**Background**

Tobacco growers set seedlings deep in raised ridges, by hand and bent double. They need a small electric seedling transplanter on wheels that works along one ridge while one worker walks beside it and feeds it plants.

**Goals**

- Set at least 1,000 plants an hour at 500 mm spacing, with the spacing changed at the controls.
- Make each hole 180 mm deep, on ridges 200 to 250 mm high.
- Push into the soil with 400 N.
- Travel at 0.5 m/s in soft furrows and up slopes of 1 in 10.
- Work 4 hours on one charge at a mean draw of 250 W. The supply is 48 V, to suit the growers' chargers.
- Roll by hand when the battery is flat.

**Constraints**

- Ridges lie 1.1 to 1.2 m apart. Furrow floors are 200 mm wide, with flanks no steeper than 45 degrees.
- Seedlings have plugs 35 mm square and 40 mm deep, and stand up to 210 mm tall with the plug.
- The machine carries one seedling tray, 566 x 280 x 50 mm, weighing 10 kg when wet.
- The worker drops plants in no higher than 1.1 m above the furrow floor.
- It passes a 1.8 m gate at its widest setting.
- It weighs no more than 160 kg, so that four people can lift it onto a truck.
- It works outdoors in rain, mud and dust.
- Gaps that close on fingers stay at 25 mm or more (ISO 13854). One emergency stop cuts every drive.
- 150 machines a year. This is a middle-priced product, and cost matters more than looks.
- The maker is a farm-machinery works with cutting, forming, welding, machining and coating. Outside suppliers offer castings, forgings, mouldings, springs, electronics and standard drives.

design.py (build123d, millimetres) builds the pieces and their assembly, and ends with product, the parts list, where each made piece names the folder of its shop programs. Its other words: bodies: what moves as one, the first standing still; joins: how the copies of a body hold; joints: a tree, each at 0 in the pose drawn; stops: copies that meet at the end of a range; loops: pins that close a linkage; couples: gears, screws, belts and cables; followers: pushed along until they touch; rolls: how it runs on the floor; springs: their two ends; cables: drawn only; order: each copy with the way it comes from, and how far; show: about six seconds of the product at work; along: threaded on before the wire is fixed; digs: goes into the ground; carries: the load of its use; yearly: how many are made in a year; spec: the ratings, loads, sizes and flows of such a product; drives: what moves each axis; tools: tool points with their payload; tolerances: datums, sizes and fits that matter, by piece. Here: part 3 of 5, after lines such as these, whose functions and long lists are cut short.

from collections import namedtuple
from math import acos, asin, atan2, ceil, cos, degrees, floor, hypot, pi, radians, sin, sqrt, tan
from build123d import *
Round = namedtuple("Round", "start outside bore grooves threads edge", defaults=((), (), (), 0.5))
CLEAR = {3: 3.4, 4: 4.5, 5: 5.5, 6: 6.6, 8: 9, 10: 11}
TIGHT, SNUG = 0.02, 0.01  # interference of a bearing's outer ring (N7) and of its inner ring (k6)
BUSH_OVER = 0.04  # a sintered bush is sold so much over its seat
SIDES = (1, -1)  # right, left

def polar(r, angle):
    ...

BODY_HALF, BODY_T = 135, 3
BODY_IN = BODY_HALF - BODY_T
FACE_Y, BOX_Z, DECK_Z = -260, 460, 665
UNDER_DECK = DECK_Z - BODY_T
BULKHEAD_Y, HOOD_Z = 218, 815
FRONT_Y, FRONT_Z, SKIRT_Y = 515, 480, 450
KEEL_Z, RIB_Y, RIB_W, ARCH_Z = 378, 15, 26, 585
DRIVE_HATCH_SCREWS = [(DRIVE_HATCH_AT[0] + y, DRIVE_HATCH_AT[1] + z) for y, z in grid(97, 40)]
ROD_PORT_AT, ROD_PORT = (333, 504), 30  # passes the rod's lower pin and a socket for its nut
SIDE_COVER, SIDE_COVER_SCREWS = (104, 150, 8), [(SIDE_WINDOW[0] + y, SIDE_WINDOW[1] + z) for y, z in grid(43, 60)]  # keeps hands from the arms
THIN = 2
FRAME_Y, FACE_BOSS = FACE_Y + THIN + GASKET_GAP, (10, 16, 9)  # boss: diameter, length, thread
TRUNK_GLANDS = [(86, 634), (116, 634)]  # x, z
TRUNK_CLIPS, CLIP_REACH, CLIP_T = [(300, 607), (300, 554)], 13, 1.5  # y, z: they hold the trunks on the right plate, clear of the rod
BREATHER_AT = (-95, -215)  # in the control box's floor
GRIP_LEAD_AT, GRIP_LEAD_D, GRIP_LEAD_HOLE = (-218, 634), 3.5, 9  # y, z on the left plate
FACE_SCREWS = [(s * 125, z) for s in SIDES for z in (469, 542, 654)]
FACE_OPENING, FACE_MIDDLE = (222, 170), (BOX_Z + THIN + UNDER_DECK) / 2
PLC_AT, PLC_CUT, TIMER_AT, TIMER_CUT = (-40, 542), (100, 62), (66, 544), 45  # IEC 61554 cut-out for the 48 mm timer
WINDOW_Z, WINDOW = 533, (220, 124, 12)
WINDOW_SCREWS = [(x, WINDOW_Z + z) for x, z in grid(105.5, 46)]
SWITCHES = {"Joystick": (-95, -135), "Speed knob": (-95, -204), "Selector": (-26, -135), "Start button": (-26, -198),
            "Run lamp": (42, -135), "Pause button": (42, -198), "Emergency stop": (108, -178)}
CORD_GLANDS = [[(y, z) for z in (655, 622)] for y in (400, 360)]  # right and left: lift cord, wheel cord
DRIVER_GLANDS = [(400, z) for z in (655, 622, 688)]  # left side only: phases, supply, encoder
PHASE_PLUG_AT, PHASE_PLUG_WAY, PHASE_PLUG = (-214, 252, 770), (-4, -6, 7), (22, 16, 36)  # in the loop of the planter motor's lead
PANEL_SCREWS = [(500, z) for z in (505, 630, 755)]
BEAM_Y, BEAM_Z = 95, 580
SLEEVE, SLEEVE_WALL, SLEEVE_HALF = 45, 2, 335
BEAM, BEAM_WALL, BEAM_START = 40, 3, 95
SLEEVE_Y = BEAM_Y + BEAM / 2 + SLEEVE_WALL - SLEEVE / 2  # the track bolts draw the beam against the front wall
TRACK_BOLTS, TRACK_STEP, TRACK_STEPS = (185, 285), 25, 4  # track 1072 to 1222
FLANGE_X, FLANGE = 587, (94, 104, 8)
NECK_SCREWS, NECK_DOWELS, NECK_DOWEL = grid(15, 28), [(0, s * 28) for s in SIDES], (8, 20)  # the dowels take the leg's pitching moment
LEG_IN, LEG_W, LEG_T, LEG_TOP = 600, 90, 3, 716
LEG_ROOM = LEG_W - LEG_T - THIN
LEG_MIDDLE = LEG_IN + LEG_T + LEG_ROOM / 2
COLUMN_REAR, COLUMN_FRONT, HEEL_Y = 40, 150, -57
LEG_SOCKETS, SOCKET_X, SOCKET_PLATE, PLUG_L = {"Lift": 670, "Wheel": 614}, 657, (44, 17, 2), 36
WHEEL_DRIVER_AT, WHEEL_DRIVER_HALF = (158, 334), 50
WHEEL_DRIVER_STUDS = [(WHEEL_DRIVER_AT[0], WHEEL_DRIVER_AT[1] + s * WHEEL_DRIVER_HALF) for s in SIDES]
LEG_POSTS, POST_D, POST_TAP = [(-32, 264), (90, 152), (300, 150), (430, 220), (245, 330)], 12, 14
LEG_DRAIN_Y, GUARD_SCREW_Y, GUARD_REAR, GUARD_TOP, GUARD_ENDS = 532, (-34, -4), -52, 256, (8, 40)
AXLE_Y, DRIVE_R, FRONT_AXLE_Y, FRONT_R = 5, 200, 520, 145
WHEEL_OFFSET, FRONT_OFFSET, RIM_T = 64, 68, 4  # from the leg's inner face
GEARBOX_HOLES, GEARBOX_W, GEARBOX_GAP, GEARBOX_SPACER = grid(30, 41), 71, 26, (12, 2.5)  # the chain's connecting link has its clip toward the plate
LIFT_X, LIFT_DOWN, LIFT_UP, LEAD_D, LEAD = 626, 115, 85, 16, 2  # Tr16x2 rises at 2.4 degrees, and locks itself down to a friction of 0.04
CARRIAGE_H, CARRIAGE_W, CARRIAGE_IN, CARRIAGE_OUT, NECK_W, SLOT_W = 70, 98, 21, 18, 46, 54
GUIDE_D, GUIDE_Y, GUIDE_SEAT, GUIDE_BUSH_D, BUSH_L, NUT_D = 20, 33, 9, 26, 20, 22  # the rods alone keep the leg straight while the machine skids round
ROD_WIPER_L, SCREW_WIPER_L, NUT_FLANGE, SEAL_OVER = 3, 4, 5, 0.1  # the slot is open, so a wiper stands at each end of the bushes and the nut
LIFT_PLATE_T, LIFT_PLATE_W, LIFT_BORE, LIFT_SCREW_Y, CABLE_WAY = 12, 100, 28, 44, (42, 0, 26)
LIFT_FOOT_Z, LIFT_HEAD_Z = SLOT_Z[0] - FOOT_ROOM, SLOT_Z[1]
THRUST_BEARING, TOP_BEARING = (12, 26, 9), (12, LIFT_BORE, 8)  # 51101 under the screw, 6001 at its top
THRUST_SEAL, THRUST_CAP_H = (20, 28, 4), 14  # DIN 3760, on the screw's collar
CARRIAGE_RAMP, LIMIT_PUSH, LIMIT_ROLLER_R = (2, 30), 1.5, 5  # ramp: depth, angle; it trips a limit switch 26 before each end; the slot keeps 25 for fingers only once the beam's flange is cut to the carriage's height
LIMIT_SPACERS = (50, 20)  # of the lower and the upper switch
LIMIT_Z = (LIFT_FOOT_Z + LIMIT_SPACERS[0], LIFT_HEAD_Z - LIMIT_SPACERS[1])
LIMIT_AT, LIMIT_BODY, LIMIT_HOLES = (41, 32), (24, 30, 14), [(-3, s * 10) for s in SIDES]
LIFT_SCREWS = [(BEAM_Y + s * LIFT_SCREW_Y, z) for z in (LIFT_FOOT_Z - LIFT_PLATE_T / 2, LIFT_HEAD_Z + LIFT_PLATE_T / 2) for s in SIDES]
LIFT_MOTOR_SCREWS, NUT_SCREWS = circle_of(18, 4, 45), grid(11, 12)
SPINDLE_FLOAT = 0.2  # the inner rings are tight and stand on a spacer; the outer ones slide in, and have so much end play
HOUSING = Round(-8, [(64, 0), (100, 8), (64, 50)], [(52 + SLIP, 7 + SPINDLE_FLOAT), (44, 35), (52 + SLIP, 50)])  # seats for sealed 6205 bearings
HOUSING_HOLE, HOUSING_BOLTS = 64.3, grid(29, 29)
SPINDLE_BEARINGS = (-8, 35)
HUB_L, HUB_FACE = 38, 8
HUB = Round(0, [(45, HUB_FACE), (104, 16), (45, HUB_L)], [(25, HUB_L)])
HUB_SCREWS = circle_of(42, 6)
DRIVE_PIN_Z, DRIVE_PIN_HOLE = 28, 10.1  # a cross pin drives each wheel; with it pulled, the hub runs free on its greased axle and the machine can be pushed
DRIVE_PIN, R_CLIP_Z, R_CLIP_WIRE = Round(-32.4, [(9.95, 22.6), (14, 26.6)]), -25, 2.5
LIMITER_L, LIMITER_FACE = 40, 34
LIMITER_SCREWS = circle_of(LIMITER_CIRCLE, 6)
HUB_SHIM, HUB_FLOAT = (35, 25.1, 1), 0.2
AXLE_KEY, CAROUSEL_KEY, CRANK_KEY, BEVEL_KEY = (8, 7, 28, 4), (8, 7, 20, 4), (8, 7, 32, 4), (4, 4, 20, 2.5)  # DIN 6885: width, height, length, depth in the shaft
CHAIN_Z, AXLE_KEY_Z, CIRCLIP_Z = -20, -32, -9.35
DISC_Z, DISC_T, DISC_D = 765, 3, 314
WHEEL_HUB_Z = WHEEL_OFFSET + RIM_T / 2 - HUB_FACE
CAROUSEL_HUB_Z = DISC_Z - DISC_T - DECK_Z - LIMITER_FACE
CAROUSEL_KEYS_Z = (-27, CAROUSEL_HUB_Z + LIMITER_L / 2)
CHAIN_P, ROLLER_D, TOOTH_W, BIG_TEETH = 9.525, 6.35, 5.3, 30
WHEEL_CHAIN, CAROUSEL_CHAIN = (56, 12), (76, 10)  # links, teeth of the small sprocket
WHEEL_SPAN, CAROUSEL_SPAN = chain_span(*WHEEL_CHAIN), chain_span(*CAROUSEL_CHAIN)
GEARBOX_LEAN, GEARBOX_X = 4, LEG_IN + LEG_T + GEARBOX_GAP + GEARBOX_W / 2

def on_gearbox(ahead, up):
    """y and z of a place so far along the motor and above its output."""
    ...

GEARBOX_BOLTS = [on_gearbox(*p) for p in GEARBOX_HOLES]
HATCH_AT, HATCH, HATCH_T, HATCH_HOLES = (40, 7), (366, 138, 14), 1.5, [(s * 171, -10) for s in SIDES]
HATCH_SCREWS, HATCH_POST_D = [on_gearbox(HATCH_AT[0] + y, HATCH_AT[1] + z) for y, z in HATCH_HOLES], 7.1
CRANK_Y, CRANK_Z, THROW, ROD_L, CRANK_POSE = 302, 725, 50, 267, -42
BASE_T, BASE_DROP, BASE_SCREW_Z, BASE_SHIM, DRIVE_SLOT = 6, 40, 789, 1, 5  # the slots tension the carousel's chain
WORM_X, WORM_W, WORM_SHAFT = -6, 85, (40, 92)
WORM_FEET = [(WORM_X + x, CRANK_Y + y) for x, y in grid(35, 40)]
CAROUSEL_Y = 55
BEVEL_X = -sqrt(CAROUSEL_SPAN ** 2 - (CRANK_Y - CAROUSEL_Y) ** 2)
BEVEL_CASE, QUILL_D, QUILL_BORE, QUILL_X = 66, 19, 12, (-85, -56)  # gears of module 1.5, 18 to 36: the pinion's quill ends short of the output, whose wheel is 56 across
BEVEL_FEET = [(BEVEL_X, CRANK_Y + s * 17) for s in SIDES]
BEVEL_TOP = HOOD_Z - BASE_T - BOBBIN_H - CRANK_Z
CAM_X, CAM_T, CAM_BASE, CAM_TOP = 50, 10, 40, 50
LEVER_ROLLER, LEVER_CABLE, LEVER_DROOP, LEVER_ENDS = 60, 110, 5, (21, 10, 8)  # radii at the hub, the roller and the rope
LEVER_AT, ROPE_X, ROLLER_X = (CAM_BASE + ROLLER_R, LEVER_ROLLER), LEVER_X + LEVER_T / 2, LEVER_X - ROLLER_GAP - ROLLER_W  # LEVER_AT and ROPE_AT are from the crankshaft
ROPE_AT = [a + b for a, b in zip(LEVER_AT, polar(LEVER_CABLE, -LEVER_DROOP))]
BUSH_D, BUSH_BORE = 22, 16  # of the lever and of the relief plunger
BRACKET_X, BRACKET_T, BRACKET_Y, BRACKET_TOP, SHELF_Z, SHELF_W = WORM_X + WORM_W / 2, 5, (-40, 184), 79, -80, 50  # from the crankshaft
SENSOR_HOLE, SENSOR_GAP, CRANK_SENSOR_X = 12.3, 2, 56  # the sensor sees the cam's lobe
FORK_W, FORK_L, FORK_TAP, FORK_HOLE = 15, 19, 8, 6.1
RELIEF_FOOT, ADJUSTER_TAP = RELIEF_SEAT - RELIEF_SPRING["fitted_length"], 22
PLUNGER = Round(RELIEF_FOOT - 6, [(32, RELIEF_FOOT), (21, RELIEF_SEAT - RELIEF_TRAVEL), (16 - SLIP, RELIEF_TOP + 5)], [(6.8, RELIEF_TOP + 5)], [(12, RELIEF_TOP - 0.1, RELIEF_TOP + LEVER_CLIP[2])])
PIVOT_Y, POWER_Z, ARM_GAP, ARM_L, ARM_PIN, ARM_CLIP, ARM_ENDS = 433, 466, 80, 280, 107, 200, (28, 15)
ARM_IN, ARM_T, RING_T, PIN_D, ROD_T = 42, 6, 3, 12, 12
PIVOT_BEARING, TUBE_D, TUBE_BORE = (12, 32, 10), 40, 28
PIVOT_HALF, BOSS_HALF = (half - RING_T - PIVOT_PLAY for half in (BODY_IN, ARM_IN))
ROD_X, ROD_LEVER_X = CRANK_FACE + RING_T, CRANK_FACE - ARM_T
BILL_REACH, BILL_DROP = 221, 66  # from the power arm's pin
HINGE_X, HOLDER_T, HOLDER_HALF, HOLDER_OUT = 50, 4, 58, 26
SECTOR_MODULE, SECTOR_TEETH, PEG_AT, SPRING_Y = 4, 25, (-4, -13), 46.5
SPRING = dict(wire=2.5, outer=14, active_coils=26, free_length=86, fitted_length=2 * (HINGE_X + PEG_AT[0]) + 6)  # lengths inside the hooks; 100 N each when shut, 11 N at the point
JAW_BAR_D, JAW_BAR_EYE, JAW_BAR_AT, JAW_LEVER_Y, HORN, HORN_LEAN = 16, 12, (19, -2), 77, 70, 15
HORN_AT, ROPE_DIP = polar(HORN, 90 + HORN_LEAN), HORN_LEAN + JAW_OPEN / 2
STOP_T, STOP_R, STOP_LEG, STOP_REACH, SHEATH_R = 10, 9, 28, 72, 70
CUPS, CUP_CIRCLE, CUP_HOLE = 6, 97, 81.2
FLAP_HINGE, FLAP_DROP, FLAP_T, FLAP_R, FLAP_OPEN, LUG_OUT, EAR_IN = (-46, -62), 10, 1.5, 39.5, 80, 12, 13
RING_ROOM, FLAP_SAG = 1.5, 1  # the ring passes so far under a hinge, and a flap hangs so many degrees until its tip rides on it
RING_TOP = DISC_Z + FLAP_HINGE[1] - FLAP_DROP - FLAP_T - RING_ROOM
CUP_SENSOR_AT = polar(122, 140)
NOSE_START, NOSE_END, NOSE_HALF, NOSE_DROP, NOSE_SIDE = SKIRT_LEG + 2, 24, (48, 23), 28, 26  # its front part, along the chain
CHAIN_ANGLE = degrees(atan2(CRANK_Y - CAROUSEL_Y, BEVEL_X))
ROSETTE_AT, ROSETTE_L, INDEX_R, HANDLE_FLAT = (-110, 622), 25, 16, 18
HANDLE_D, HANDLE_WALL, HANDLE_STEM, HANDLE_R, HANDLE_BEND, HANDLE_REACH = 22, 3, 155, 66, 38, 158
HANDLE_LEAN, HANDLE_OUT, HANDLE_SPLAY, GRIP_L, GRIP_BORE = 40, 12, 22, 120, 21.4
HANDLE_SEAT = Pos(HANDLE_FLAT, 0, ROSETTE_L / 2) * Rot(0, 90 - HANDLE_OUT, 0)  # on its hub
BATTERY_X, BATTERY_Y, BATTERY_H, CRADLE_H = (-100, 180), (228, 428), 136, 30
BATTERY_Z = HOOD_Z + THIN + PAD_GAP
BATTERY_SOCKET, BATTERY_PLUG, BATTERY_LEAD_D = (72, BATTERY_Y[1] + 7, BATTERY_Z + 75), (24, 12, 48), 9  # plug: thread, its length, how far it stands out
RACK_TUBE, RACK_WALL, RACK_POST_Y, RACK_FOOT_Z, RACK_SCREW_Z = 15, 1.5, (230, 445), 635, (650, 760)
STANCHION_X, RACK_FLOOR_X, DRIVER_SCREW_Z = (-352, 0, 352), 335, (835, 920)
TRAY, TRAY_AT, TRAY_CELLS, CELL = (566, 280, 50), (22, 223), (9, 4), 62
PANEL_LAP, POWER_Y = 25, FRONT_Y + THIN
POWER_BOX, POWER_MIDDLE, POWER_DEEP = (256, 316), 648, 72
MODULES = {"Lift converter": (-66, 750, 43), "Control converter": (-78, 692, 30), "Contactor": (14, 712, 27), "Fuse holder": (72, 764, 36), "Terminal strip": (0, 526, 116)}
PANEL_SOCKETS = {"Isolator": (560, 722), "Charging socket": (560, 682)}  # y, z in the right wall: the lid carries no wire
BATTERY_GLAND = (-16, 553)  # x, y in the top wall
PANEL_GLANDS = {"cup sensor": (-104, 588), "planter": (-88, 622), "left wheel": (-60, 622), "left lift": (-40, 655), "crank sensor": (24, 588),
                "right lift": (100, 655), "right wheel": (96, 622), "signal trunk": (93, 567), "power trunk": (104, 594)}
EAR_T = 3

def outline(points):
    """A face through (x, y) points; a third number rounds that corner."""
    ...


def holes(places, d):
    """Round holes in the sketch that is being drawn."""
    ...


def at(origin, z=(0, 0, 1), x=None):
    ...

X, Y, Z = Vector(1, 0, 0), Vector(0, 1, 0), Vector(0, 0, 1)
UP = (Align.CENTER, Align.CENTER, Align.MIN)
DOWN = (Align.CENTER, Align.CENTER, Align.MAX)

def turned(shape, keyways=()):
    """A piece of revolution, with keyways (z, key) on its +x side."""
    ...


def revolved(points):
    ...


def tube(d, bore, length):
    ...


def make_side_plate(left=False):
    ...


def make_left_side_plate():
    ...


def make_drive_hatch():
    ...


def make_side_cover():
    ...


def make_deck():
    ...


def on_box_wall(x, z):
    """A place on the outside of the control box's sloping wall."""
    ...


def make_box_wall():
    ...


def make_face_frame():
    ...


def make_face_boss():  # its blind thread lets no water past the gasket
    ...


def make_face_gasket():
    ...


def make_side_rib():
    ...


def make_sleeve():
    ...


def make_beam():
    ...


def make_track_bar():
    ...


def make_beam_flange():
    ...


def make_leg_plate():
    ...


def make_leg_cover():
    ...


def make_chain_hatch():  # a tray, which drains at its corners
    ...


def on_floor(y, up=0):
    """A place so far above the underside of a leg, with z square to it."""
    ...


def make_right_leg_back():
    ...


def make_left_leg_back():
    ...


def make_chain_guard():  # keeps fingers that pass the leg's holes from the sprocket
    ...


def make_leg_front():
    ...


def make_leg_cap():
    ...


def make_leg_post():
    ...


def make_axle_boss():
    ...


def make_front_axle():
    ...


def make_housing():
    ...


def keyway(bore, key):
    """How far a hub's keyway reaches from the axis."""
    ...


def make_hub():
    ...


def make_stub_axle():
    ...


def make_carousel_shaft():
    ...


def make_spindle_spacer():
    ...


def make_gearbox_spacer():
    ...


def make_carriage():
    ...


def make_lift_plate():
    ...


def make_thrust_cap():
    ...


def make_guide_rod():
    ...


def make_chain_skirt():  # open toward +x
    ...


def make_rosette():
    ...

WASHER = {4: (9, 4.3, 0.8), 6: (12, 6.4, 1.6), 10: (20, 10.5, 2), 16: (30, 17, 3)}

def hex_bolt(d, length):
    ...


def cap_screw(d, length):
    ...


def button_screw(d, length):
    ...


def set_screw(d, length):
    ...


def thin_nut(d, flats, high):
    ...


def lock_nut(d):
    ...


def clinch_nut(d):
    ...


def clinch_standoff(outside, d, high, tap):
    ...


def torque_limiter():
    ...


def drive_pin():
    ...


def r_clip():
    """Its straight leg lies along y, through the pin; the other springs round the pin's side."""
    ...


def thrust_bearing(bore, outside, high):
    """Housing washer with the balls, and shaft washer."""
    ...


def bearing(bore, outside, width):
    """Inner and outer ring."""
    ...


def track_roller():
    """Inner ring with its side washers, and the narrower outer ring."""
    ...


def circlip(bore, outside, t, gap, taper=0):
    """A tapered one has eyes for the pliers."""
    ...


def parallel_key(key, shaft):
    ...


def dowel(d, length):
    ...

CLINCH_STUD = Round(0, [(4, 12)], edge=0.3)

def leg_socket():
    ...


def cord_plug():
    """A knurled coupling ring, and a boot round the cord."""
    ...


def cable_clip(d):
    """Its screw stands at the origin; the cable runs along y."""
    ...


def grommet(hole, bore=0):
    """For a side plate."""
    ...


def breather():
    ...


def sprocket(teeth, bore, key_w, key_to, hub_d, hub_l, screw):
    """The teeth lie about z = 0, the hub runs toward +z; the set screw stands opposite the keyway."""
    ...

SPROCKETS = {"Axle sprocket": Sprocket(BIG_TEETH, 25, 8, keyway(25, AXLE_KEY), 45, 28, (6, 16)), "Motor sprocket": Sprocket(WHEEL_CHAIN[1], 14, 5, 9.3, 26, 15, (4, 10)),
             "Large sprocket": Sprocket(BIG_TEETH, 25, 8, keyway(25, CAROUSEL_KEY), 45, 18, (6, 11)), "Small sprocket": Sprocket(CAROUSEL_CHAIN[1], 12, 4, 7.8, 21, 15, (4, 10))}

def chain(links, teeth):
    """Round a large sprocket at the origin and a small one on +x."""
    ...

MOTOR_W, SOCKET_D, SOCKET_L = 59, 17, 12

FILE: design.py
def worm_gear_motor(worm, width, below, above, length, motor_l, bore, leads, feet=()):
    """Output along x, the worm so far above it, a 60 mm motor toward +y."""
    with BuildPart() as unit:
        with BuildSketch(Plane.YZ):
            add(outline([(-length / 2, -below, 8), (length / 2, -below, 8), (length / 2, above, 4), (-length / 2, above, 4)]))
        extrude(amount=width / 2, both=True)
        with Locations(*[(0, y, -below) for y in (-16, 0, 16)]):
            Box(width - 14, 9, 10, mode=Mode.SUBTRACT)
        with Locations(at((0, -length / 2, worm), -Y)):
            Cylinder(19, 4, align=UP)
        with Locations(at((0, length / 2, worm), Y)):
            Cylinder(22, 10, align=UP)
        for start, end, corner in ((10, 24, 4), (24, motor_l - 42, 9), (motor_l - 42, motor_l - 16, 6), (motor_l - 16, motor_l, 12)):  # flange, stator, brake, encoder
            with BuildSketch(Plane((0, length / 2 + start, worm), X, Y)):
                Rectangle(MOTOR_W, MOTOR_W)
                chamfer(vertices(), corner)
            extrude(amount=end - start)
        with Locations(*leads):
            Cylinder(SOCKET_D / 2, SOCKET_L, align=UP)  # socket, or the gland of its own lead
        with Locations(at((0, 0, 0), X)):
            Hole(bore / 2 + 0.1)
        with Locations(*[at((s * width / 2, y, z), X * s) for s in SIDES for y, z in GEARBOX_HOLES]):
            Hole(3, 14)
        if feet:
            with Locations(*[(x, y, above) for x, y in feet]):
                Hole(3, 12)
    return unit.part


WHEEL_MOTOR = dict(worm=40, width=GEARBOX_W, below=50, above=71.5, length=100, motor_l=165, bore=20, leads=[Pos(0, 86, 40 + MOTOR_W / 2)])
PLANTER_MOTOR = dict(worm=50, width=WORM_W, below=60, above=HOOD_Z - BASE_T - CRANK_Z, length=120, motor_l=125, bore=WORM_SHAFT[0],
                     leads=[at((-MOTOR_W / 2, y, 50), -X) for y in (98, 174)], feet=[(x - WORM_X, y - CRANK_Y) for x, y in WORM_FEET])  # phases, encoder


def output_shaft(wheel, shoulder, end):
    """z = 0 under the teeth of its sprocket; the shaft comes out of its box at shoulder and runs in it to end."""
    middle, length = (wheel.hub_l - 5) / 2, wheel.hub_l + 5
    with BuildPart() as shaft:
        with Locations((0, 0, middle)):
            Cylinder(wheel.bore / 2, length)
        with Locations((0, 0, (shoulder + end) / 2)):
            Cylinder(10, abs(end - shoulder))
        with Locations((wheel.key_to - 0.3, 0, wheel.hub_l)):
            Box(wheel.key_w, wheel.key_w, wheel.hub_l + TOOTH_W / 2, align=(Align.MAX, Align.CENTER, Align.MAX))
    return shaft.part


def hollow_shaft(outside, length, bore, key):
    with BuildPart() as sleeve:
        Cylinder(outside / 2, length)
        Hole(bore / 2)
        Box(keyway(bore, key), key[0], length, align=(Align.MIN, Align.CENTER, Align.CENTER), mode=Mode.SUBTRACT)
    return sleeve.part


def bevel_box():
    top, foot, mouth = BEVEL_TOP, DECK_Z + CHAIN_Z + 17 - CRANK_Z, at((QUILL_X[1] - BEVEL_X - 1, 0, 0), X)
    with BuildPart() as box:
        Box(BEVEL_CASE, BEVEL_CASE, BEVEL_CASE)
        chamfer(box.edges().filter_by(Axis.Z), 5)
        with Locations((0, 0, top)):
            Box(30, 60, 14, align=DOWN)
            Box(30, 34, top, align=DOWN)
        Cylinder(19, -foot, align=DOWN)
        with Locations(mouth):
            Cylinder(22, 10, align=DOWN)
            Hole(QUILL_D / 2 + 0.1, QUILL_X[1] - QUILL_X[0] + 5)
        with Locations(at((0, 0, foot), -Z)):
            Hole(10.1, BEVEL_CASE / 2 - 6 - foot)
        with Locations(*[(x - BEVEL_X, y - CRANK_Y, top) for x, y in BEVEL_FEET]):
            Hole(3, 12)
    return box.part


LIFT_MOTOR_L = 120


def lift_motor():
    with BuildPart() as motor:
        add(revolved([(4.1, 3), (LIFT_BORE / 2 - 0.04, 3), (LIFT_BORE / 2 - 0.04, 0), (22.5, 0), (22.5, -42), (21, -42), (21, 14 - LIFT_MOTOR_L), (18, 14 - LIFT_MOTOR_L),
                      (18, -LIFT_MOTOR_L), (0, -LIFT_MOTOR_L), (0, -20), (4.1, -20)]))
        with Locations(*LIFT_MOTOR_SCREWS):
            Hole(2, 10)
    return motor.part


def flatted(d, flat, z0, z1, mode=Mode.ADD):
    """A round with a flat so far from its axis, in the piece that is being built."""
    with BuildSketch(Plane.XY.offset(z0)) as face:
        Circle(d / 2)
        with Locations((flat, 0)):
            Rectangle(d, d, align=(Align.MIN, Align.CENTER), mode=Mode.SUBTRACT)
    extrude(face.sketch, amount=z1 - z0, mode=mode)


def lift_shaft():
    """It only turns the screw, and slides in its end: the weight goes through the thrust bearing."""
    with BuildPart() as shaft:
        Cylinder(4, 19.9, align=DOWN)
        Cylinder(4, 4, align=UP)
        flatted(8, 3, 4, 19)
    return shaft.part


def lead_screw():
    """z = 0 under the foot plate."""
    seat, top = LIFT_PLATE_T + THRUST_BEARING[2], LIFT_HEAD_Z - LIFT_FOOT_Z + 2 * LIFT_PLATE_T
    with BuildPart() as screw:
        add(turned(Round(5, [(11.97, seat), (THRUST_SEAL[0], seat + 7), (LEAD_D, top - TOP_BEARING[2]), (11.97, top)])))
        flatted(8.04, 3.02, 5, 20, Mode.SUBTRACT)
    return screw.part


def limit_switch():
    """z = 0 on its seat; the plunger points to -x."""
    with BuildPart() as switch:
        Box(*LIMIT_BODY, align=UP)
        with Locations(*LIMIT_HOLES):
            Hole(CLEAR[4] / 2)
        with Locations(at((-LIMIT_BODY[0] / 2, 0, LIMIT_BODY[2] / 2), -X)):
            Hole(4.05, 10 + LIMIT_PUSH + 0.5)
    return switch.part


def limit_plunger():
    roller = CARRIAGE_OUT - LIMIT_PUSH + LIMIT_ROLLER_R - LIMIT_AT[0]
    with BuildPart() as plunger:
        with Locations(at((roller, 0, LIMIT_BODY[2] / 2), X)):
            Cylinder(4, 10 - LIMIT_BODY[0] / 2 - roller, align=UP)
        with Locations(at((roller, 0, LIMIT_BODY[2] / 2), Y)):
            Cylinder(LIMIT_ROLLER_R, 4)
    return plunger.part


def lead_nut():
    with BuildPart() as nut:
        add(revolved([(8.1, -NUT_FLANGE), (NUT_D / 2, -NUT_FLANGE), (NUT_D / 2, -NUT_FLANGE - SCREW_WIPER_L), (12.5, -NUT_FLANGE - SCREW_WIPER_L), (12.5, -NUT_FLANGE),
                      (20, -NUT_FLANGE), (20, 0), (NUT_D / 2 - 0.05, 0), (NUT_D / 2 - 0.05, 30), (8.1, 30)]))
        with Locations(*NUT_SCREWS):
            Hole(CLEAR[4] / 2)
    return nut.part


def drive_tyre():
    """A block tread: rows with a chevron and rows with two blocks take turns, each with shoulder lugs."""
    half = [(102, 26), (102, 38), (114, 39), (135, 52, 30), (176, 49, 18), (189, 20, 60)]
    room = [(135, 44, 26), (171, 41, 14), (182, 18, 60)]
    casing = half + [(r, -z, *c) for r, z, *c in half[::-1]] + [(r, -z, c) for r, z, c in room] + room[::-1]
    with BuildPart() as tyre:
        add(revolved(casing))
        lugs = []
        for row, blocks, tilt, top in ((0, [(-7, -24), (-1, 0), (-7, 24), (6, 24), (13, 0), (6, -24)], 0, DRIVE_R + 0.5),
                                       *[(1, [(-7, s * 4), (9, s * 4), (5, s * 26), (-10, s * 26)], s * 6, DRIVE_R + 0.9) for s in SIDES],
                                       *[(k, [(-8, s * 2), (8, s * 2), (8, s * 19), (-8, s * 19)], s * 24, DRIVE_R - 5) for s in SIDES for k in (0, 1)]):
            shoulder = abs(tilt) > 10
            plane = Plane((top, 0, 30 * (tilt > 0) - 30 * (tilt < 0) if shoulder else 0), Y, (cos(radians(tilt)), 0, sin(radians(tilt))))
            with BuildPart(mode=Mode.PRIVATE) as lug:
                with BuildSketch(plane):
                    add(outline(blocks))
                extrude(amount=-15)
                if not shoulder:
                    with BuildSketch(plane):
                        add(outline(blocks))
                        offset(amount=-3.5, kind=Kind.INTERSECTION)
                    extrude(amount=-3.5, mode=Mode.SUBTRACT)
                    Cylinder(DRIVE_R, 100, rotation=(0, 0, 180), mode=Mode.INTERSECT)
            lugs += [lug.part.rotate(Axis.Z, 90 + 360 * (2 * k + row) / 28) for k in range(14)]
        add(lugs)
    return tyre.part


def drive_rim():
    half = [(HUB.outside[0][0] / 2 + 0.2, RIM_T / 2), (62, RIM_T / 2, 8), (97, 16, 6), (100, 40, 3), (113, 43), (113, 40.8), (102, 38), (102, 26), (99, 14, 7), (64, 0.01)]
    with BuildPart() as rim:
        add(revolved(half[:-1] + [(64, 0)] + [(r, -z, *c) for r, z, *c in half[-2::-1]]))
        with Locations(*HUB_SCREWS):
            Hole(CLEAR[8] / 2)
    return rim.part


def front_tyre():
    """A turf tread: five ribs of small staggered blocks."""
    crown = lambda z: FRONT_R - z * z / 260
    ribs = [(-7, 7), (10, 23), (26, 41)]
    half = [(crown(7), 7), (crown(7) - 4, 7), (crown(10) - 4, 10), (crown(10), 10), (crown(23), 23), (crown(23) - 4, 23), (crown(26) - 4, 26), (crown(26), 26),
            (crown(44), 44, 8), (105, 52, 40), (76, 37), (64, 36), (64, 26), (102, 45, 24), (131, 36, 10)]
    with BuildPart() as tyre:
        add(revolved([(FRONT_R, 0), *half, (134, 0), *[(r, -z, *c) for r, z, *c in half[::-1]]]))
        sipes = []
        for k, (z0, z1) in enumerate(ribs):
            for s in SIDES[:1 + bool(k)]:
                a, b = s * (z0 - 1), s * (z1 + 1 + 12 * (k == 2))
                with BuildPart(mode=Mode.PRIVATE) as sipe:
                    with BuildSketch(Plane.XZ):
                        add(outline([(crown(a) - 3.5, a), (FRONT_R + 2, a), (FRONT_R + 2, b), (crown(b) - 3.5, b)]))
                    extrude(amount=1.8, both=True)
                sipes += [sipe.part.rotate(Axis.Z, 9 * n + 4.5 * (k % 2 == 0)) for n in range(40)]
        add(sipes, mode=Mode.SUBTRACT)
    return tyre.part


def front_rim():
    half = [(17, 18 - SPINDLE_FLOAT / 2), (21 - TIGHT / 2, 18 - SPINDLE_FLOAT / 2), (21 - TIGHT / 2, 30), (25, 30), (25, 2), (44, 2), (61.5, 14), (62, 38), (75, 40.5), (75, 38), (64, 36), (64, 26), (63, 12)]
    return revolved(half + [(46, 0)] + [(r, -z) for r, z in half[::-1]])

def grip():
    return revolved([(GRIP_BORE / 2, 5 - GRIP_L), (19, 5 - GRIP_L), (19, 11 - GRIP_L), (16, 14 - GRIP_L), (17.5, -55, 200), (16.5, -8), (18, -6), (18, 5, 3), (3, 5), (3, 0), (GRIP_BORE / 2, 0)])


GRIP_SWITCH = (38, 14)
GRIP_SCREW = at((0, GRIP_SWITCH[0] / 2, -GRIP_SWITCH[1] / 2), Y)


def grip_switch():
    """A collar round the handle, with its button underneath"""
    with BuildPart() as switch:
        add(turned(Round(-GRIP_SWITCH[1], [(GRIP_SWITCH[0], 0)], [(HANDLE_D + 0.2, 0)], edge=1)))
        with Locations(at((GRIP_SWITCH[0] / 2, 0, -GRIP_SWITCH[1] / 2), X)):
            Cylinder(5, 6)
        with Locations(GRIP_SCREW):
            Hole(2, GRIP_SWITCH[0] / 2)
    return switch.part


def star_knob():
    with BuildPart() as knob:
        add(revolved([(0, -45), (5, -45), (5, 0), (12, 0), (14, 9), (37, 11), (37, 20, 4), (14, 29, 30), (0, 29)]))
        with PolarLocations(44, 5):
            Cylinder(17, 60, align=UP, mode=Mode.SUBTRACT)
    return knob.part


def switch_body(bezel, high):
    """A 22 mm panel device: z = 0 on the panel, screw terminals at the lower end."""
    with BuildPart() as body:
        add(revolved([(0, high), (bezel / 2 - 1.5, high), (bezel / 2, high - 1.5), (bezel / 2, 0), (11, 0), (11, -18), (10, -18), (10, -38), (0, -38)]))
        with Locations(*[(s * 5, 0, -38) for s in SIDES]):
            Box(4, 7, 6, align=DOWN)
    return body.part


# The panel devices, the glands and the window are sold with their own panel seals, which are not drawn
# bezel across and high, the head's outline above it, the head's finish, the bezel's finish, what is bought
DEVICES = {
    "Joystick": (28, 5, [(10, 0), (10, 4), (7, 6), (9, 9), (6, 12), (8, 15), (5, 18), (6, 21), (3, 25), (3, 44), (6.5, 46), (7.5, 74, 2), (0, 74)], "black rubber", "chrome", "four-way joystick switch 22 mm 24 V 5 A"),
    "Speed knob": (40, 2, [(16, 0), (16, 3), (11, 5), (10, 20, 2), (0, 20)], "black plastic", "chrome", "potentiometer 10 k 22 mm with knob"),
    "Selector": (30, 10, [(10, 0), (10, 2), (3, 5), (2.5, 18, 2), (0, 18)], "black plastic", "chrome", "selector switch 22 mm 24 V 5 A"),
    "Start button": (30, 11, [(11, 0), (11, 2, 1), (0, 2.5)], "#1f8a6d plastic", "chrome", "push button 22 mm 24 V 5 A, green"),
    "Run lamp": (28, 3, [(14, 0), (14, 12, 4), (0, 14)], "#12b259 plastic", "black plastic", "pilot lamp 22 mm 24 V 0.5 W, green"),
    "Pause button": (38, 2, [(14, 0), (14, 9, 3), (8, 11), (8, 20, 4), (0, 21)], "#e8525a plastic", "#8c1c2c plastic", "push button 22 mm 24 V 5 A, red"),
    "Emergency stop": (28, 12, [(15, 0), (17, 20), (28, 24), (28, 36, 5), (18, 40), (0, 39)], "#e51c23 plastic", "black plastic", "emergency stop switch 22 mm 24 V 6 A, latching mushroom"),
    "Isolator": (36, 6, [(14, 0), (14, 6), (6, 8), (6, 22, 3), (0, 22)], "#e51c23 plastic", "black plastic", "battery isolator switch 22 mm 48 V 50 A"),
    "Charging socket": (30, 4, [(13, 0), (13, 8, 2), (0, 8)], "black rubber", "black plastic", "charging socket 22 mm 48 V 10 A with cap"),
}


def device_head(name):
    return revolved([(0, 0), *DEVICES[name][2]])


def instrument(cut, bezel, high, deep):
    """z = 0 on the panel's face."""
    with BuildPart() as case:
        Box(*bezel, high, align=UP)
        chamfer(case.edges().group_by(Axis.Z)[-1], 1)
        Box(cut[0] - 0.6, cut[1] - 0.6, deep, align=DOWN)
        with Locations((0, 0, -deep)):
            Box(cut[0] - 10, 12, 8, align=DOWN)  # terminals
    return case.part


PLC_DEEP, TIMER_DEEP = 45, 70


def controller():
    with BuildPart() as plc:
        add(instrument(PLC_CUT, (108, 70), 4, PLC_DEEP))
        with Locations((26, 0, 4)):
            with PolarLocations(14, 8):
                Cylinder(4, 1.2, align=UP)
            Cylinder(5, 1.2, align=UP)
        with Locations((0, 0, 4)):
            with GridLocations(16, 54, 6, 2):
                Cylinder(2, 0.8, align=UP)
    return plc.part


def timer():
    with BuildPart() as unit:
        add(instrument((TIMER_CUT, TIMER_CUT), (56, 60), 4, TIMER_DEEP))
    return unit.part


def display(w, h, keys=0):
    with BuildPart() as glass:
        Box(w, h, 1.5, align=UP)
        if keys:
            with Locations((0, 7 - h / 2, 1.5)):
                with GridLocations(10, 0, keys, 1):
                    Cylinder(3, 1, align=UP)
    return glass.part


def panel_clip(w, h):
    with BuildPart() as clip:
        with BuildSketch():
            Rectangle(w + 8, h + 8)
            Rectangle(w - 0.6, h - 0.6, mode=Mode.SUBTRACT)
        extrude(amount=-10)
    return clip.part


def window_frame():
    w, h, deep = WINDOW
    with BuildPart() as frame:
        with BuildSketch():
            RectangleRounded(w, h, 5)
            RectangleRounded(w - 18, h - 22, 3, mode=Mode.SUBTRACT)
        extrude(amount=deep)
        with Locations((0, 0, deep)):
            Box(w - 10, h - 14, 2, align=DOWN, mode=Mode.SUBTRACT)
        with Locations(*[(x, z - WINDOW_Z) for x, z in WINDOW_SCREWS]):
            Cylinder(1.5, 8, align=UP, mode=Mode.SUBTRACT)
    return frame.part


def window_pane():
    with BuildPart() as pane:
        Box(WINDOW[0] - 10, WINDOW[1] - 14, 2, align=DOWN)
    return pane.part


MODULE_SIZES = {"Wheel driver": (86, 66, 36, 8), "Lift converter": (72, 72, 32, 7), "Control converter": (46, 32, 20, 4), "Contactor": (40, 46, 48, 0), "Fuse holder": (58, 40, 48, 5),
                "Terminal strip": (218, 26, 48, 31)}  # width, height, depth, ribs


def module(name):
    w, h, deep, ribs = MODULE_SIZES[name]
    half = MODULES[name][2] if name in MODULES else WHEEL_DRIVER_HALF
    with BuildPart() as unit:
        with BuildSketch():
            SlotCenterToCenter(2 * half, 12)
            holes([(s * half, 0) for s in SIDES], CLEAR[4])
        extrude(amount=EAR_T)
        Box(w, h, deep, align=UP)
        if ribs:
            with Locations((0, 0, deep)):
                with GridLocations(w / (ribs + 1), 0, ribs, 1):
                    Box(3, h, 6, align=DOWN, mode=Mode.SUBTRACT)
    return unit.part


DRIVER = (38, 80, 142)
DRIVER_AT = (-BODY_HALF - RACK_TUBE, 246, 870)


def planter_driver():
    """x = 0 on its post."""
    with BuildPart() as driver:
        Box(*DRIVER, align=(Align.MAX, Align.CENTER, Align.CENTER))
        with Locations(*[(-DRIVER[0], y, 0) for y in range(-30, 31, 10)]):
            Box(12, 4, DRIVER[2], mode=Mode.SUBTRACT)
        with Locations(at((-20, -DRIVER[1] / 2, 32), -Y)):
            Cylinder(10, 12, align=UP)  # socket
        with Locations(*[at((0, RACK_POST_Y[0] - DRIVER_AT[1], z - DRIVER_AT[2]), X) for z in DRIVER_SCREW_Z]):
            Hole(2.5, 12)
    return driver.part


PACK_AT = Vector(sum(BATTERY_X) / 2, sum(BATTERY_Y) / 2, BATTERY_Z)
PACK_SOCKET = Vector(BATTERY_SOCKET) - PACK_AT


def battery():
    w, deep = BATTERY_X[1] - BATTERY_X[0], BATTERY_Y[1] - BATTERY_Y[0]
    with BuildPart() as pack:
        Box(w, deep, BATTERY_H, align=UP)
        fillet(pack.edges().filter_by(Axis.Z), 22)
        fillet(pack.edges().group_by(Axis.Z)[-1], 6)
        with Locations(*[(0, s * deep / 2, z) for s in SIDES for z in (45, 65, 85, 105)]):
            Box(w - 70, 6, 8, mode=Mode.SUBTRACT)
        with Locations(at(PACK_SOCKET, Y)):
            Cylinder(16, 12, align=DOWN)  # keyed socket
            Hole(BATTERY_PLUG[0] / 2, BATTERY_PLUG[1] + 2)
    return pack.part


def sensor():
    """z = 0 at its face."""
    return revolved([(0, 0), (6, 0), (6, -42), (4, -42), (4, -48), (0, -48)])


CELLS = [((i - (TRAY_CELLS[0] - 1) / 2) * CELL, (j - (TRAY_CELLS[1] - 1) / 2) * CELL) for j in range(TRAY_CELLS[1]) for i in range(TRAY_CELLS[0])]


def seedling_tray():
    with BuildPart() as tray:
        with BuildSketch():
            RectangleRounded(*TRAY[:2], 10)
        extrude(amount=TRAY[2])
        with Locations(*[(x, y, TRAY[2]) for x, y in CELLS]):
            Box(36, 36, 40, align=DOWN, mode=Mode.SUBTRACT)
    return tray.part


def seedling():
    """z = 0 at the top of its plug."""
    with BuildPart() as plant:
        Box(35, 35, 40, align=DOWN)
        for turn, lean, long, wide in ((0, 7, 175, 54), (90, 10, 125, 46), (180, 8, 155, 54), (270, 15, 85, 42), (45, 18, 62, 30), (225, 4, 140, 30)):
            with BuildSketch(Plane(Rot(0, 0, turn) * Pos(0, -6, -4) * Rot(90 + lean, 0, 0))):
                half = [(2.5, 0), (2.5, 0.42 * long), (0.4 * wide, 0.58 * long), (wide / 2, 0.74 * long), (0.34 * wide, 0.91 * long)]
                add(outline(half + [(0, long)] + [(-x, y) for x, y in half[::-1]]))
            extrude(amount=-1)
    return plant.part


# ---- The pose
def arm_angle(crank):
    """How far the arms stand above level at that crank angle."""
    y, z = PIVOT_Y - CRANK_Y - THROW * sin(radians(crank)), CRANK_Z + THROW * cos(radians(crank)) - POWER_Z
    far = hypot(y, z)
    return degrees(atan2(z, y) - acos((ARM_PIN ** 2 + far ** 2 - ROD_L ** 2) / (2 * ARM_PIN * far)))


ARM_POSE = arm_angle(CRANK_POSE)
arm_way, crank_way = Vector(0, -cos(radians(ARM_POSE)), sin(radians(ARM_POSE))), Vector(0, sin(radians(CRANK_POSE)), cos(radians(CRANK_POSE)))
crank_centre = Vector(0, CRANK_Y, CRANK_Z)
pivots = [Vector(0, PIVOT_Y, z) for z in (POWER_Z, POWER_Z - ARM_GAP)]
arm_ends = [p + arm_way * ARM_L for p in pivots]
rod_ends = [crank_centre + crank_way * THROW, pivots[0] + arm_way * ARM_PIN]
bill = arm_ends[0] - Vector(0, BILL_REACH, BILL_DROP)
lever_pivot = crank_centre + Vector(0, *LEVER_AT)
roller_centre = lever_pivot - Z * LEVER_ROLLER
relief = Pos(crank_centre + Vector(ROPE_X, ROPE_AT[0], SHELF_Z))
planter_motor = Pos(crank_centre + X * WORM_X)
motor_plugs = [planter_motor * p for p in PLANTER_MOTOR["leads"]]
carousel_centre = Vector(0, CAROUSEL_Y, DECK_Z)
carousel_angle = CHAIN_ANGLE + 180 + 360 / BIG_TEETH  # the keyway's direction; the cups are set so that one drops its plant just after the jaws have shut

legs = [Pos(s * LEG_MIDDLE, 0, 0) for s in SIDES]
lifts = [Pos(s * LIFT_X, BEAM_Y, 0) * Rot(0, 0, 90 - 90 * s) for s in SIDES]
axles = [at((s * LEG_IN, AXLE_Y, DRIVE_R), -X * s, Y) for s in SIDES]
fronts = [at((s * LEG_IN, FRONT_AXLE_Y, FRONT_R), -X * s, Y) for s in SIDES]
housings = axles + [Pos(carousel_centre)]
wheel_motors = [Pos(s * GEARBOX_X, *on_gearbox(0, 0)) * Rot(-GEARBOX_LEAN, 0, 0) for s in SIDES]
gearbox_bolts = [at((s * LEG_IN, y, z), -X * s, Y) for s in SIDES for y, z in GEARBOX_BOLTS]
hatch_posts = [at((s * (LEG_IN + LEG_W), y, z), X * s) for s in SIDES for y, z in HATCH_SCREWS]
spindles = axles + [Pos(carousel_centre) * Rot(0, 0, carousel_angle)]
chains = [p * Pos(0, 0, CHAIN_Z) for p in axles + [Pos(carousel_centre) * Rot(0, 0, CHAIN_ANGLE)]]
pinions = [p * Pos(span, 0, 0) for p, span in zip(chains, (WHEEL_SPAN, WHEEL_SPAN, CAROUSEL_SPAN))]
FLIP = Rot(180, 0, 0)
BIG_NAMES, SMALL_NAMES = ["Axle sprocket"] * 2 + ["Large sprocket"], ["Motor sprocket"] * 2 + ["Small sprocket"]
big_wheels = [p * Pos(0, 0, CHAIN_Z) * FLIP for p in spindles]
hubs = [p * Pos(0, 0, z) for p, z in zip(spindles, (WHEEL_HUB_Z, WHEEL_HUB_Z, CAROUSEL_HUB_Z))]
hub_ends = [p * Pos(0, 0, length) for p, length in zip(hubs, (HUB_L, HUB_L, LIMITER_L))]
drive_pins = [p * at((0, 0, DRIVE_PIN_Z), X, -Z) for p in hubs[:2]]
limit_switches = [p * at((LIMIT_AT[0], s * LIMIT_AT[1], z), way, X) for s, p in zip(SIDES, lifts) for z, way in zip(LIMIT_Z, (Z, -Z))]  # lower, upper
carriage_ends = [p * at((0, 0, BEAM_Z - s * CARRIAGE_H / 2), Z * s, X) for p in lifts for s in SIDES]  # lower, upper; z runs into the carriage
wheel_drivers = [at((s * (LEG_IN + LEG_T), *WHEEL_DRIVER_AT), X * s, Z) for s in SIDES]
leg_sockets = {name: [at((s * SOCKET_X, COLUMN_REAR - SOCKET_PLATE[2] * (name == "Wheel"), z), -Y) for s in SIDES] for name, z in LEG_SOCKETS.items()}
nose = Pos(0, CAROUSEL_Y, UNDER_DECK - NOSE_DROP) * Rot(0, 0, CHAIN_ANGLE)
spacers = [(p, half - PIVOT_BEARING[2]) for points, half in ((pivots, PIVOT_HALF), (arm_ends, BOSS_HALF)) for p in points]
disc_top = spindles[2] * Pos(0, 0, DISC_Z - DECK_Z)
cups = [disc_top * Rot(0, 0, 30 + 360 * k / CUPS) * Pos(CUP_CIRCLE, 0, 0) for k in range(CUPS)]
flaps = [p * Pos(0, *FLAP_HINGE) * Rot(-FLAP_SAG, 0, 0) for p in cups]
beams = [at((s * BEAM_START, BEAM_Y, BEAM_Z), X * s, Y) for s in SIDES]
track_bolts = [at((s * x, SLEEVE_Y + SLEEVE / 2, BEAM_Z), Y) for s in SIDES for x in TRACK_BOLTS]
posts = [(s, RACK_POST_Y[k]) for s, k in ((1, 1), (-1, 1), (-1, 0))]  # side and y of the rack's posts
jaws = [Pos(bill) * Rot(0, 0, 90 - 90 * s) for s in SIDES]
holders = [p * Pos(HINGE_X, 0, 0) for p in jaws]
rope_way = Vector(cos(radians(ROPE_DIP)), 0, -sin(radians(ROPE_DIP)))
forks = [at(crank_centre + Vector(ROPE_X, *ROPE_AT), X, -Z), at((holders[1] * Pos(HORN_AT[0], -JAW_LEVER_Y, HORN_AT[1])).position, Y, rope_way)]
rope_studs = [p * at((FORK_L, 0, 0), X) for p in forks]
cable_stop = at(forks[1].position + rope_way * STOP_REACH, rope_way, Y)
sheath_post = at(pivots[1] + arm_way * ARM_CLIP + X * (ARM_IN + ARM_T), X, arm_way.cross(X))
trunk_clips = [at((BODY_IN, y, z), -X, -Z * s) for s, (y, z) in zip(SIDES, TRUNK_CLIPS)]
stem_way = Vector(0, -sin(radians(HANDLE_LEAN)), cos(radians(HANDLE_LEAN)))
rosettes = [at((s * BODY_HALF, *ROSETTE_AT), X * s, stem_way) for s in SIDES]
handles = [p * Pos(0, 0, ROSETTE_L) * HANDLE_SEAT * Rot(0, 0, s * (90 + HANDLE_SPLAY)) for s, p in zip(SIDES, rosettes)]
grips = [p * Pos(HANDLE_R, 0, HANDLE_STEM) * Rot(0, HANDLE_BEND, 0) * Pos(-HANDLE_R, 0, HANDLE_REACH) for p in handles]
grip_collar = grips[1] * Pos(0, 0, 5 - GRIP_L)
phase_link = at(PHASE_PLUG_AT, PHASE_PLUG_WAY, Y.cross(Vector(PHASE_PLUG_WAY)))
devices = {name: Pos(x, y, DECK_Z) for name, (x, y) in SWITCHES.items()} | {name: at((POWER_BOX[0] / 2, y, z), X, Z) for name, (y, z) in PANEL_SOCKETS.items()}
HANDS = ("right", "left")
# each gland's place, and the wall that it stands in
glands = {**{f"{hand} {cord} cord": (at((s * BODY_HALF, y, z), X * s), BODY_T) for s, hand, pair in zip(SIDES, HANDS, CORD_GLANDS) for cord, (y, z) in zip(("lift", "wheel"), pair)},
          **{name: (at((-BODY_HALF, y, z), -X), BODY_T) for name, (y, z) in zip(("phases", "supply", "encoder"), DRIVER_GLANDS)},
          **{name: (on_box_wall(x, z), THIN) for name, (x, z) in zip(("box signal", "box power"), TRUNK_GLANDS)},
          "battery": (Pos(*BATTERY_GLAND, POWER_MIDDLE + POWER_BOX[1] / 2), THIN), **{name: (at((x, FRONT_Y, z), -Y, X), THIN) for name, (x, z) in PANEL_GLANDS.items()}}
sensors = [(Pos(crank_centre + Vector(CRANK_SENSOR_X, 0, -CAM_TOP - SENSOR_GAP)) * Rot(0, 0, 90), -CAM_TOP - SENSOR_GAP - SHELF_Z - BRACKET_T, BRACKET_T),  # place, face to wall, wall
           (Pos(carousel_centre + Vector(*CUP_SENSOR_AT, RING_TOP - 1 - DECK_Z)), RING_TOP - 1 - DECK_Z, BODY_T)]
adjusters = [relief * Pos(0, 0, PLUNGER.start) * FLIP, cable_stop]
jaw_springs = [at(bill + Vector(-SPRING["fitted_length"] / 2, s * SPRING_Y, PEG_AT[1]), X) for s in SIDES]
relief_spring = relief * Pos(0, 0, RELIEF_FOOT)
# the 6201 bearings: in the arms' pivots, in the duckbill's bosses and in the rod
pivot_seats = [at(p + X * s * half, -X * s) for points, half in ((pivots, PIVOT_HALF), (arm_ends, BOSS_HALF)) for p in points for s in SIDES] + [at(p + X * ROD_X, X) for p in rod_ends]


def across(point, x, way=None):
    """On a line across the machine, at x."""
    return at(point + X * x, X, way)


def on_face(x, z, out=0):
    return at((x, FACE_Y - out, z), -Y, X)


def on_panel(x, z, out=0):
    return at((x, POWER_Y + out, z), Y, X)


def each(places, *pieces):
    return [place * piece for place in places for piece in pieces]


if __name__ == "__main__":
    spindle_inner, spindle_outer = bearing(25, 52, 15)
    front_inner, front_outer = bearing(20, 42, 12)
    pivot_inner, pivot_outer = bearing(*PIVOT_BEARING)
    top_inner, top_outer = bearing(*TOP_BEARING)
    thrust_lower, thrust_upper = thrust_bearing(*THRUST_BEARING)
    roller_inner, roller_outer = track_roller()
    leg_outside = LEG_IN + LEG_W
    guide_bush, lever_bush = (tube(d + BUSH_OVER, bore + 2 * BUSH_OVER, BUSH_L) for d, bore in ((GUIDE_BUSH_D, GUIDE_D), (BUSH_D, BUSH_BORE)))
    circlip_25 = circlip(23.9, 29.9, 1.2, 3, 1.3)
    assembly = Compound(children=[
        make_deck(),  # Deck-1
        Pos(BODY_IN, 0, 0) * make_side_plate(),  # Right side plate-1
        Pos(-BODY_HALF, 0, 0) * make_left_side_plate(),  # Left side plate-1
        make_box_wall(),  # Box wall-1
        Pos(0, FRAME_Y, 0) * make_face_frame(),  # Face frame-1
        *each([on_face(x, z, -THIN) for x, z in FACE_SCREWS], make_face_boss()),  # Face boss
        on_face(0, FACE_MIDDLE, FACE_Y - FRAME_Y) * make_face_gasket(),  # Face gasket-1
        Pos(0, CAROUSEL_Y, UNDER_DECK) * Rot(0, 0, CHAIN_ANGLE) * make_chain_skirt(),  # Chain skirt-1
        *each([at((s * BODY_IN, y, z), -X * s) for s in SIDES for y, z in PANEL_SCREWS], clinch_nut(5)),  # Panel nut
        *each([at((s * BODY_IN, y, z), -X * s) for s, y in posts for z in RACK_SCREW_Z], clinch_nut(6)),  # Rack nut
        *each([at((BODY_IN, y, z), -X) for y, z in DRIVE_HATCH_SCREWS], clinch_nut(5)),  # Hatch nut
        Pos(BODY_HALF, 0, 0) * make_drive_hatch(),  # Drive hatch-1
        *each([at((s * BODY_IN, y, z), -X * s) for s in SIDES for y, z in SIDE_COVER_SCREWS], clinch_nut(5)),  # Side cover nut
        *each([Pos(x, 0, 0) for x in (BODY_HALF, -BODY_HALF - THIN)], make_side_cover()),  # Side cover
        *each([at((s * (BODY_HALF + THIN), y, z), X * s) for s in SIDES for y, z in SIDE_COVER_SCREWS], button_screw(5, 8)),  # Side cover screw
        at((BODY_HALF, *ROD_PORT_AT), X) * grommet(ROD_PORT),  # Port plug-1
        at((-BODY_HALF, *GRIP_LEAD_AT), -X) * grommet(GRIP_LEAD_HOLE, GRIP_LEAD_D),  # Grommet-1
        *each(trunk_clips, cable_clip(10)),  # Trunk clip
        *each([p * Pos(0, 0, -BODY_T) * FLIP for p in trunk_clips] + [sheath_post * Pos(0, 0, -ARM_T) * FLIP, sheath_post * Pos(0, 0, NOSE_DROP + CLIP_T)], button_screw(5, 12)),  # Clip screw
        *each([p * Pos(0, 0, CLIP_T) for p in trunk_clips], lock_nut(5)),  # Clip nut
        Pos(*BREATHER_AT, BOX_Z) * FLIP * breather(),  # Breather-1
        Pos(*BREATHER_AT, BOX_Z + THIN) * thin_nut(16, 20, 4),  # Breather nut-1
        *each([at((s * (BODY_IN - RIB_W / 2), RIB_Y + BODY_T, KEEL_Z), -Y, X) for s in SIDES], make_side_rib()),  # Side rib
        at((-SLEEVE_HALF, SLEEVE_Y, BEAM_Z), X, Y) * make_sleeve(),  # Sleeve-1
        *each(rosettes, make_rosette()),  # Rosette
        *each(beams, make_beam()),  # Beam
        *each([p * Pos(BEAM / 2 - BEAM_WALL, 0, 0) for p in beams], make_track_bar()),  # Track bar
        *each([at((s * FLANGE_X, BEAM_Y, BEAM_Z), X * s, Y) for s in SIDES], make_beam_flange()),  # Beam flange
        *each(track_bolts, tube(*WASHER[10])),  # Track washer
        *each([p * Pos(0, 0, WASHER[10][2]) for p in track_bolts], hex_bolt(10, 20)),  # Track bolt
        *each([at((s * FLANGE_X, BEAM_Y + y, BEAM_Z + z), -X * s) for s in SIDES for y, z in NECK_SCREWS], cap_screw(6, 20)),  # Neck screw
        *each([at((s * FLANGE_X, BEAM_Y + y, BEAM_Z + z), X * s) for s in SIDES for y, z in NECK_DOWELS], dowel(*NECK_DOWEL)),  # Neck dowel

        *each([Pos(s * (LEG_IN + LEG_T / 2), 0, 0) for s in SIDES], make_leg_plate()),  # Leg plate
        legs[0] * make_right_leg_back(),  # Right leg back-1
        legs[1] * make_left_leg_back(),  # Left leg back-1
        *each(legs, make_leg_front()),  # Leg front
        *each([p * Pos(0, BEAM_Y, LEG_TOP - LEG_T) for p in legs], make_leg_cap()),  # Leg cap
        *each([at((s * (LEG_IN + LEG_T), y, z), X * s) for s in SIDES for y, z in LEG_POSTS], make_leg_post()),  # Leg post
        *each([p * Pos(0, 0, -LEG_T - LEG_ROOM) for p in fronts], make_axle_boss()),  # Axle boss
        *each(legs, make_chain_guard()),  # Chain guard
        *each([p * on_floor(y, 2 * THIN) for p in legs for y in GUARD_SCREW_Y], clinch_nut(5)),  # Guard nut
        *each([p * on_floor(y) * FLIP for p in legs for y in GUARD_SCREW_Y], button_screw(5, 8)),  # Guard screw
        *each([Pos(s * (leg_outside - THIN / 2), 0, 0) for s in SIDES], make_leg_cover()),  # Leg cover
        *each([at((s * leg_outside, y, z), X * s) for s in SIDES for y, z in LEG_POSTS + LIFT_SCREWS], button_screw(6, 12)),  # Cover screw
        *each(hatch_posts, clinch_standoff(HATCH_POST_D, 5, HATCH[2], 10)),  # Hatch standoff
        *each([at((s * leg_outside, *on_gearbox(*HATCH_AT)), X * s, Vector(0, *polar(s, -GEARBOX_LEAN))) for s in SIDES], make_chain_hatch()),  # Chain hatch
        *each([p * Pos(0, 0, HATCH[2] + HATCH_T) for p in hatch_posts] + [at((BODY_HALF + THIN, y, z), X) for y, z in DRIVE_HATCH_SCREWS], button_screw(5, 8)),  # Hatch screw
        *each(leg_sockets["Lift"], leg_socket()),  # Lift socket
        *each(leg_sockets["Lift"], cord_plug()),  # Lift plug
        *each(leg_sockets["Wheel"], leg_socket()),  # Wheel socket
        *each(leg_sockets["Wheel"], cord_plug()),  # Wheel plug
        *each([p * FLIP for p in leg_sockets["Wheel"]], tube(*SOCKET_PLATE)),  # Socket washer
        *each([at((s * SOCKET_X, COLUMN_REAR + THIN, z), Y) for s in SIDES for z in LEG_SOCKETS.values()], thin_nut(16, 20, 4)),  # Socket nut
        *each(wheel_drivers, module("Wheel driver")),  # Wheel driver
        *each([at((s * LEG_IN, y, z), X * s) for s in SIDES for y, z in WHEEL_DRIVER_STUDS], turned(CLINCH_STUD)),  # Driver stud
        *each([at((s * (LEG_IN + LEG_T + EAR_T), y, z), X * s) for s in SIDES for y, z in WHEEL_DRIVER_STUDS], lock_nut(4)),  # Driver nut

        *each([p * q for p in lifts for q in (Pos(0, 0, LIFT_FOOT_Z), Pos(0, 0, LIFT_HEAD_Z) * FLIP)], make_lift_plate()),  # Lift plate
        *each([at((s * LEG_IN, y, z), -X * s) for s in SIDES for y, z in LIFT_SCREWS], button_screw(6, 12)),  # Lift plate screw
        *each([p * Pos(0, s * GUIDE_Y, LIFT_FOOT_Z - GUIDE_SEAT) for p in lifts for s in SIDES], make_guide_rod()),  # Guide rod
        *each([p * Pos(0, 0, BEAM_Z) for p in lifts], make_carriage()),  # Carriage
        *each([p * Pos(0, s * GUIDE_Y, ROD_WIPER_L) for p in carriage_ends for s in SIDES], guide_bush),  # Guide bush
        *each([p * Pos(0, s * GUIDE_Y, 0) for p in carriage_ends for s in SIDES], tube(GUIDE_BUSH_D + SEAL_OVER, GUIDE_D, ROD_WIPER_L)),  # Rod wiper
        *each([p * Pos(0, 0, z) for p, z in zip(carriage_ends, (-NUT_FLANGE - SCREW_WIPER_L, 0) * 2)], tube(NUT_D + SEAL_OVER, LEAD_D, SCREW_WIPER_L)),  # Thread wiper
        *each([p * Pos(0, 0, BEAM_Z - CARRIAGE_H / 2) for p in lifts], lead_nut()),  # Lead nut
        *each([p * at((x, y, BEAM_Z - CARRIAGE_H / 2 - NUT_FLANGE), -Z) for p in lifts for x, y in NUT_SCREWS], cap_screw(4, 12)),  # Lead nut screw
        *each([p * Pos(0, 0, LIFT_FOOT_Z - LIFT_PLATE_T) for p in lifts], lift_motor()),  # Lift motor
        *each([p * Pos(0, 0, LIFT_FOOT_Z - LIFT_PLATE_T) for p in lifts], lift_shaft()),  # Lift motor shaft
        *each([p * Pos(0, 0, LIFT_FOOT_Z - LIFT_PLATE_T) for p in lifts], lead_screw()),  # Lead screw
        *each([p * Pos(0, 0, LIFT_FOOT_Z) for p in lifts], thrust_lower),  # Thrust bearing lower
        *each([p * Pos(0, 0, LIFT_FOOT_Z) for p in lifts], thrust_upper),  # Thrust bearing upper
        *each([p * Pos(0, 0, LIFT_FOOT_Z) for p in lifts], make_thrust_cap()),  # Thrust cap
        *each([p * Pos(0, 0, LIFT_FOOT_Z + THRUST_CAP_H) * FLIP for p in lifts], tube(THRUST_SEAL[1] + SEAL_OVER, THRUST_SEAL[0], THRUST_SEAL[2])),  # Thrust seal
        *each([p * Pos(x, y, LIFT_FOOT_Z + THRUST_CAP_H) for p in lifts for x, y in LIFT_MOTOR_SCREWS], cap_screw(4, 35)),  # Lift motor screw
        *each([p * Pos(0, 0, LIFT_HEAD_Z + LIFT_PLATE_T - TOP_BEARING[2]) for p in lifts], top_inner),  # Screw bearing inner
        *each([p * Pos(0, 0, LIFT_HEAD_Z + LIFT_PLATE_T - TOP_BEARING[2]) for p in lifts], top_outer),  # Screw bearing outer
        *each(limit_switches, limit_switch()),  # Limit switch
        *each(limit_switches, limit_plunger()),  # Limit plunger
        *each([p * Pos(x, y, -LIMIT_SPACERS[0]) for p in limit_switches[::2] for x, y in LIMIT_HOLES], tube(8, 4.3, LIMIT_SPACERS[0])),  # Limit spacer
        *each([p * Pos(x, y, -LIMIT_SPACERS[1]) for p in limit_switches[1::2] for x, y in LIMIT_HOLES], tube(8, 4.3, LIMIT_SPACERS[1])),  # Upper limit spacer
        *each([p * Pos(x, y, LIMIT_BODY[2]) for p in limit_switches[::2] for x, y in LIMIT_HOLES], cap_screw(4, 70)),  # Lower limit screw
        *each([p * Pos(x, y, LIMIT_BODY[2]) for p in limit_switches[1::2] for x, y in LIMIT_HOLES], cap_screw(4, 40)),  # Upper limit screw

        *each(housings, make_housing()),  # Bearing housing
        *each([p * Pos(x, y, -LEG_T) * FLIP for p in housings for x, y in HOUSING_BOLTS], hex_bolt(6, 20)),  # Housing bolt

        *each([p * Pos(x, y, HOUSING.outside[1][1]) for p in housings for x, y in HOUSING_BOLTS], lock_nut(6)),  # Housing nut
        *each([p * Pos(0, 0, z) for p in spindles for z in SPINDLE_BEARINGS], spindle_inner),  # Spindle bearing inner
        *each([p * Pos(0, 0, z) for p in spindles for z in SPINDLE_BEARINGS], spindle_outer),  # Spindle bearing outer
        *each(spindles, make_spindle_spacer()),  # Spindle spacer
        *each(axles, make_stub_axle()),  # Stub axle
        spindles[2] * make_carousel_shaft(),  # Carousel shaft-1
        *each([p * Pos(0, 0, CIRCLIP_Z) for p in spindles] + [p * Pos(0, 0, HUB_SHIM[2] + HUB_FLOAT) for p in hub_ends], circlip_25),  # Spindle circlip
        *each([p * Pos(0, 0, AXLE_KEY_Z) for p in axles], parallel_key(AXLE_KEY, 25)),  # Axle key
        *each([spindles[2] * Pos(0, 0, z) for z in CAROUSEL_KEYS_Z], parallel_key(CAROUSEL_KEY, 25)),  # Carousel key
        *each(hubs[:2], make_hub()),  # Hub
        *each(drive_pins, drive_pin()),  # Drive pin
        *each([p * Pos(0, 0, R_CLIP_Z) for p in drive_pins], r_clip()),  # Drive pin clip
        *each([p * Pos(x, y, HUB_FACE - RIM_T) * FLIP for p in hubs[:2] for x, y in HUB_SCREWS], hex_bolt(8, 12)),  # Hub bolt
        hubs[2] * torque_limiter(),  # Torque limiter-1
        *each([disc_top * Pos(x, y) for x, y in LIMITER_SCREWS], tube(*WASHER[6])),  # Disc washer
        *each([disc_top * Pos(x, y, WASHER[6][2]) for x, y in LIMITER_SCREWS], button_screw(6, 12)),  # Disc screw
        *each(hub_ends, tube(*HUB_SHIM)),  # Hub shim
        *each(big_wheels[:2], sprocket(*SPROCKETS["Axle sprocket"])),  # Axle sprocket
        big_wheels[2] * sprocket(*SPROCKETS["Large sprocket"]),  # Large sprocket-1
        *each([p * at((-22.485, 0, SPROCKETS[name].screw[1]), -X) for p, name in zip(big_wheels, BIG_NAMES)], set_screw(6, 10)),  # Large set screw
        *each(pinions[:2], sprocket(*SPROCKETS["Motor sprocket"])),  # Motor sprocket
        pinions[2] * sprocket(*SPROCKETS["Small sprocket"]),  # Small sprocket-1
        *each([p * at((-SPROCKETS[name].bore / 2 - 5, 0, SPROCKETS[name].screw[1]), -X) for p, name in zip(pinions, SMALL_NAMES)], set_screw(4, 5)),  # Small set screw
        *each(chains[:2], chain(*WHEEL_CHAIN)),  # Wheel chain
        chains[2] * chain(*CAROUSEL_CHAIN),  # Carousel chain-1
        *each(wheel_motors, worm_gear_motor(**WHEEL_MOTOR)),  # Wheel gear motor
        *each(pinions[:2], output_shaft(SPROCKETS["Motor sprocket"], -5, -9 - GEARBOX_W)),  # Wheel motor shaft
        *each([p * Pos(0, 0, -LEG_T - GEARBOX_GAP) for p in gearbox_bolts], make_gearbox_spacer()),  # Gearbox spacer
        *each(gearbox_bolts, tube(*WASHER[6])),  # Gearbox washer
        *each([p * Pos(0, 0, WASHER[6][2]) for p in gearbox_bolts], hex_bolt(6, 40)),  # Gearbox bolt
        *each([p * Pos(0, 0, WHEEL_OFFSET) for p in axles], drive_rim()),  # Drive rim
        *each([p * Pos(0, 0, WHEEL_OFFSET) for p in axles], drive_tyre()),  # Drive tyre
        *each(fronts, make_front_axle()),  # Front axle
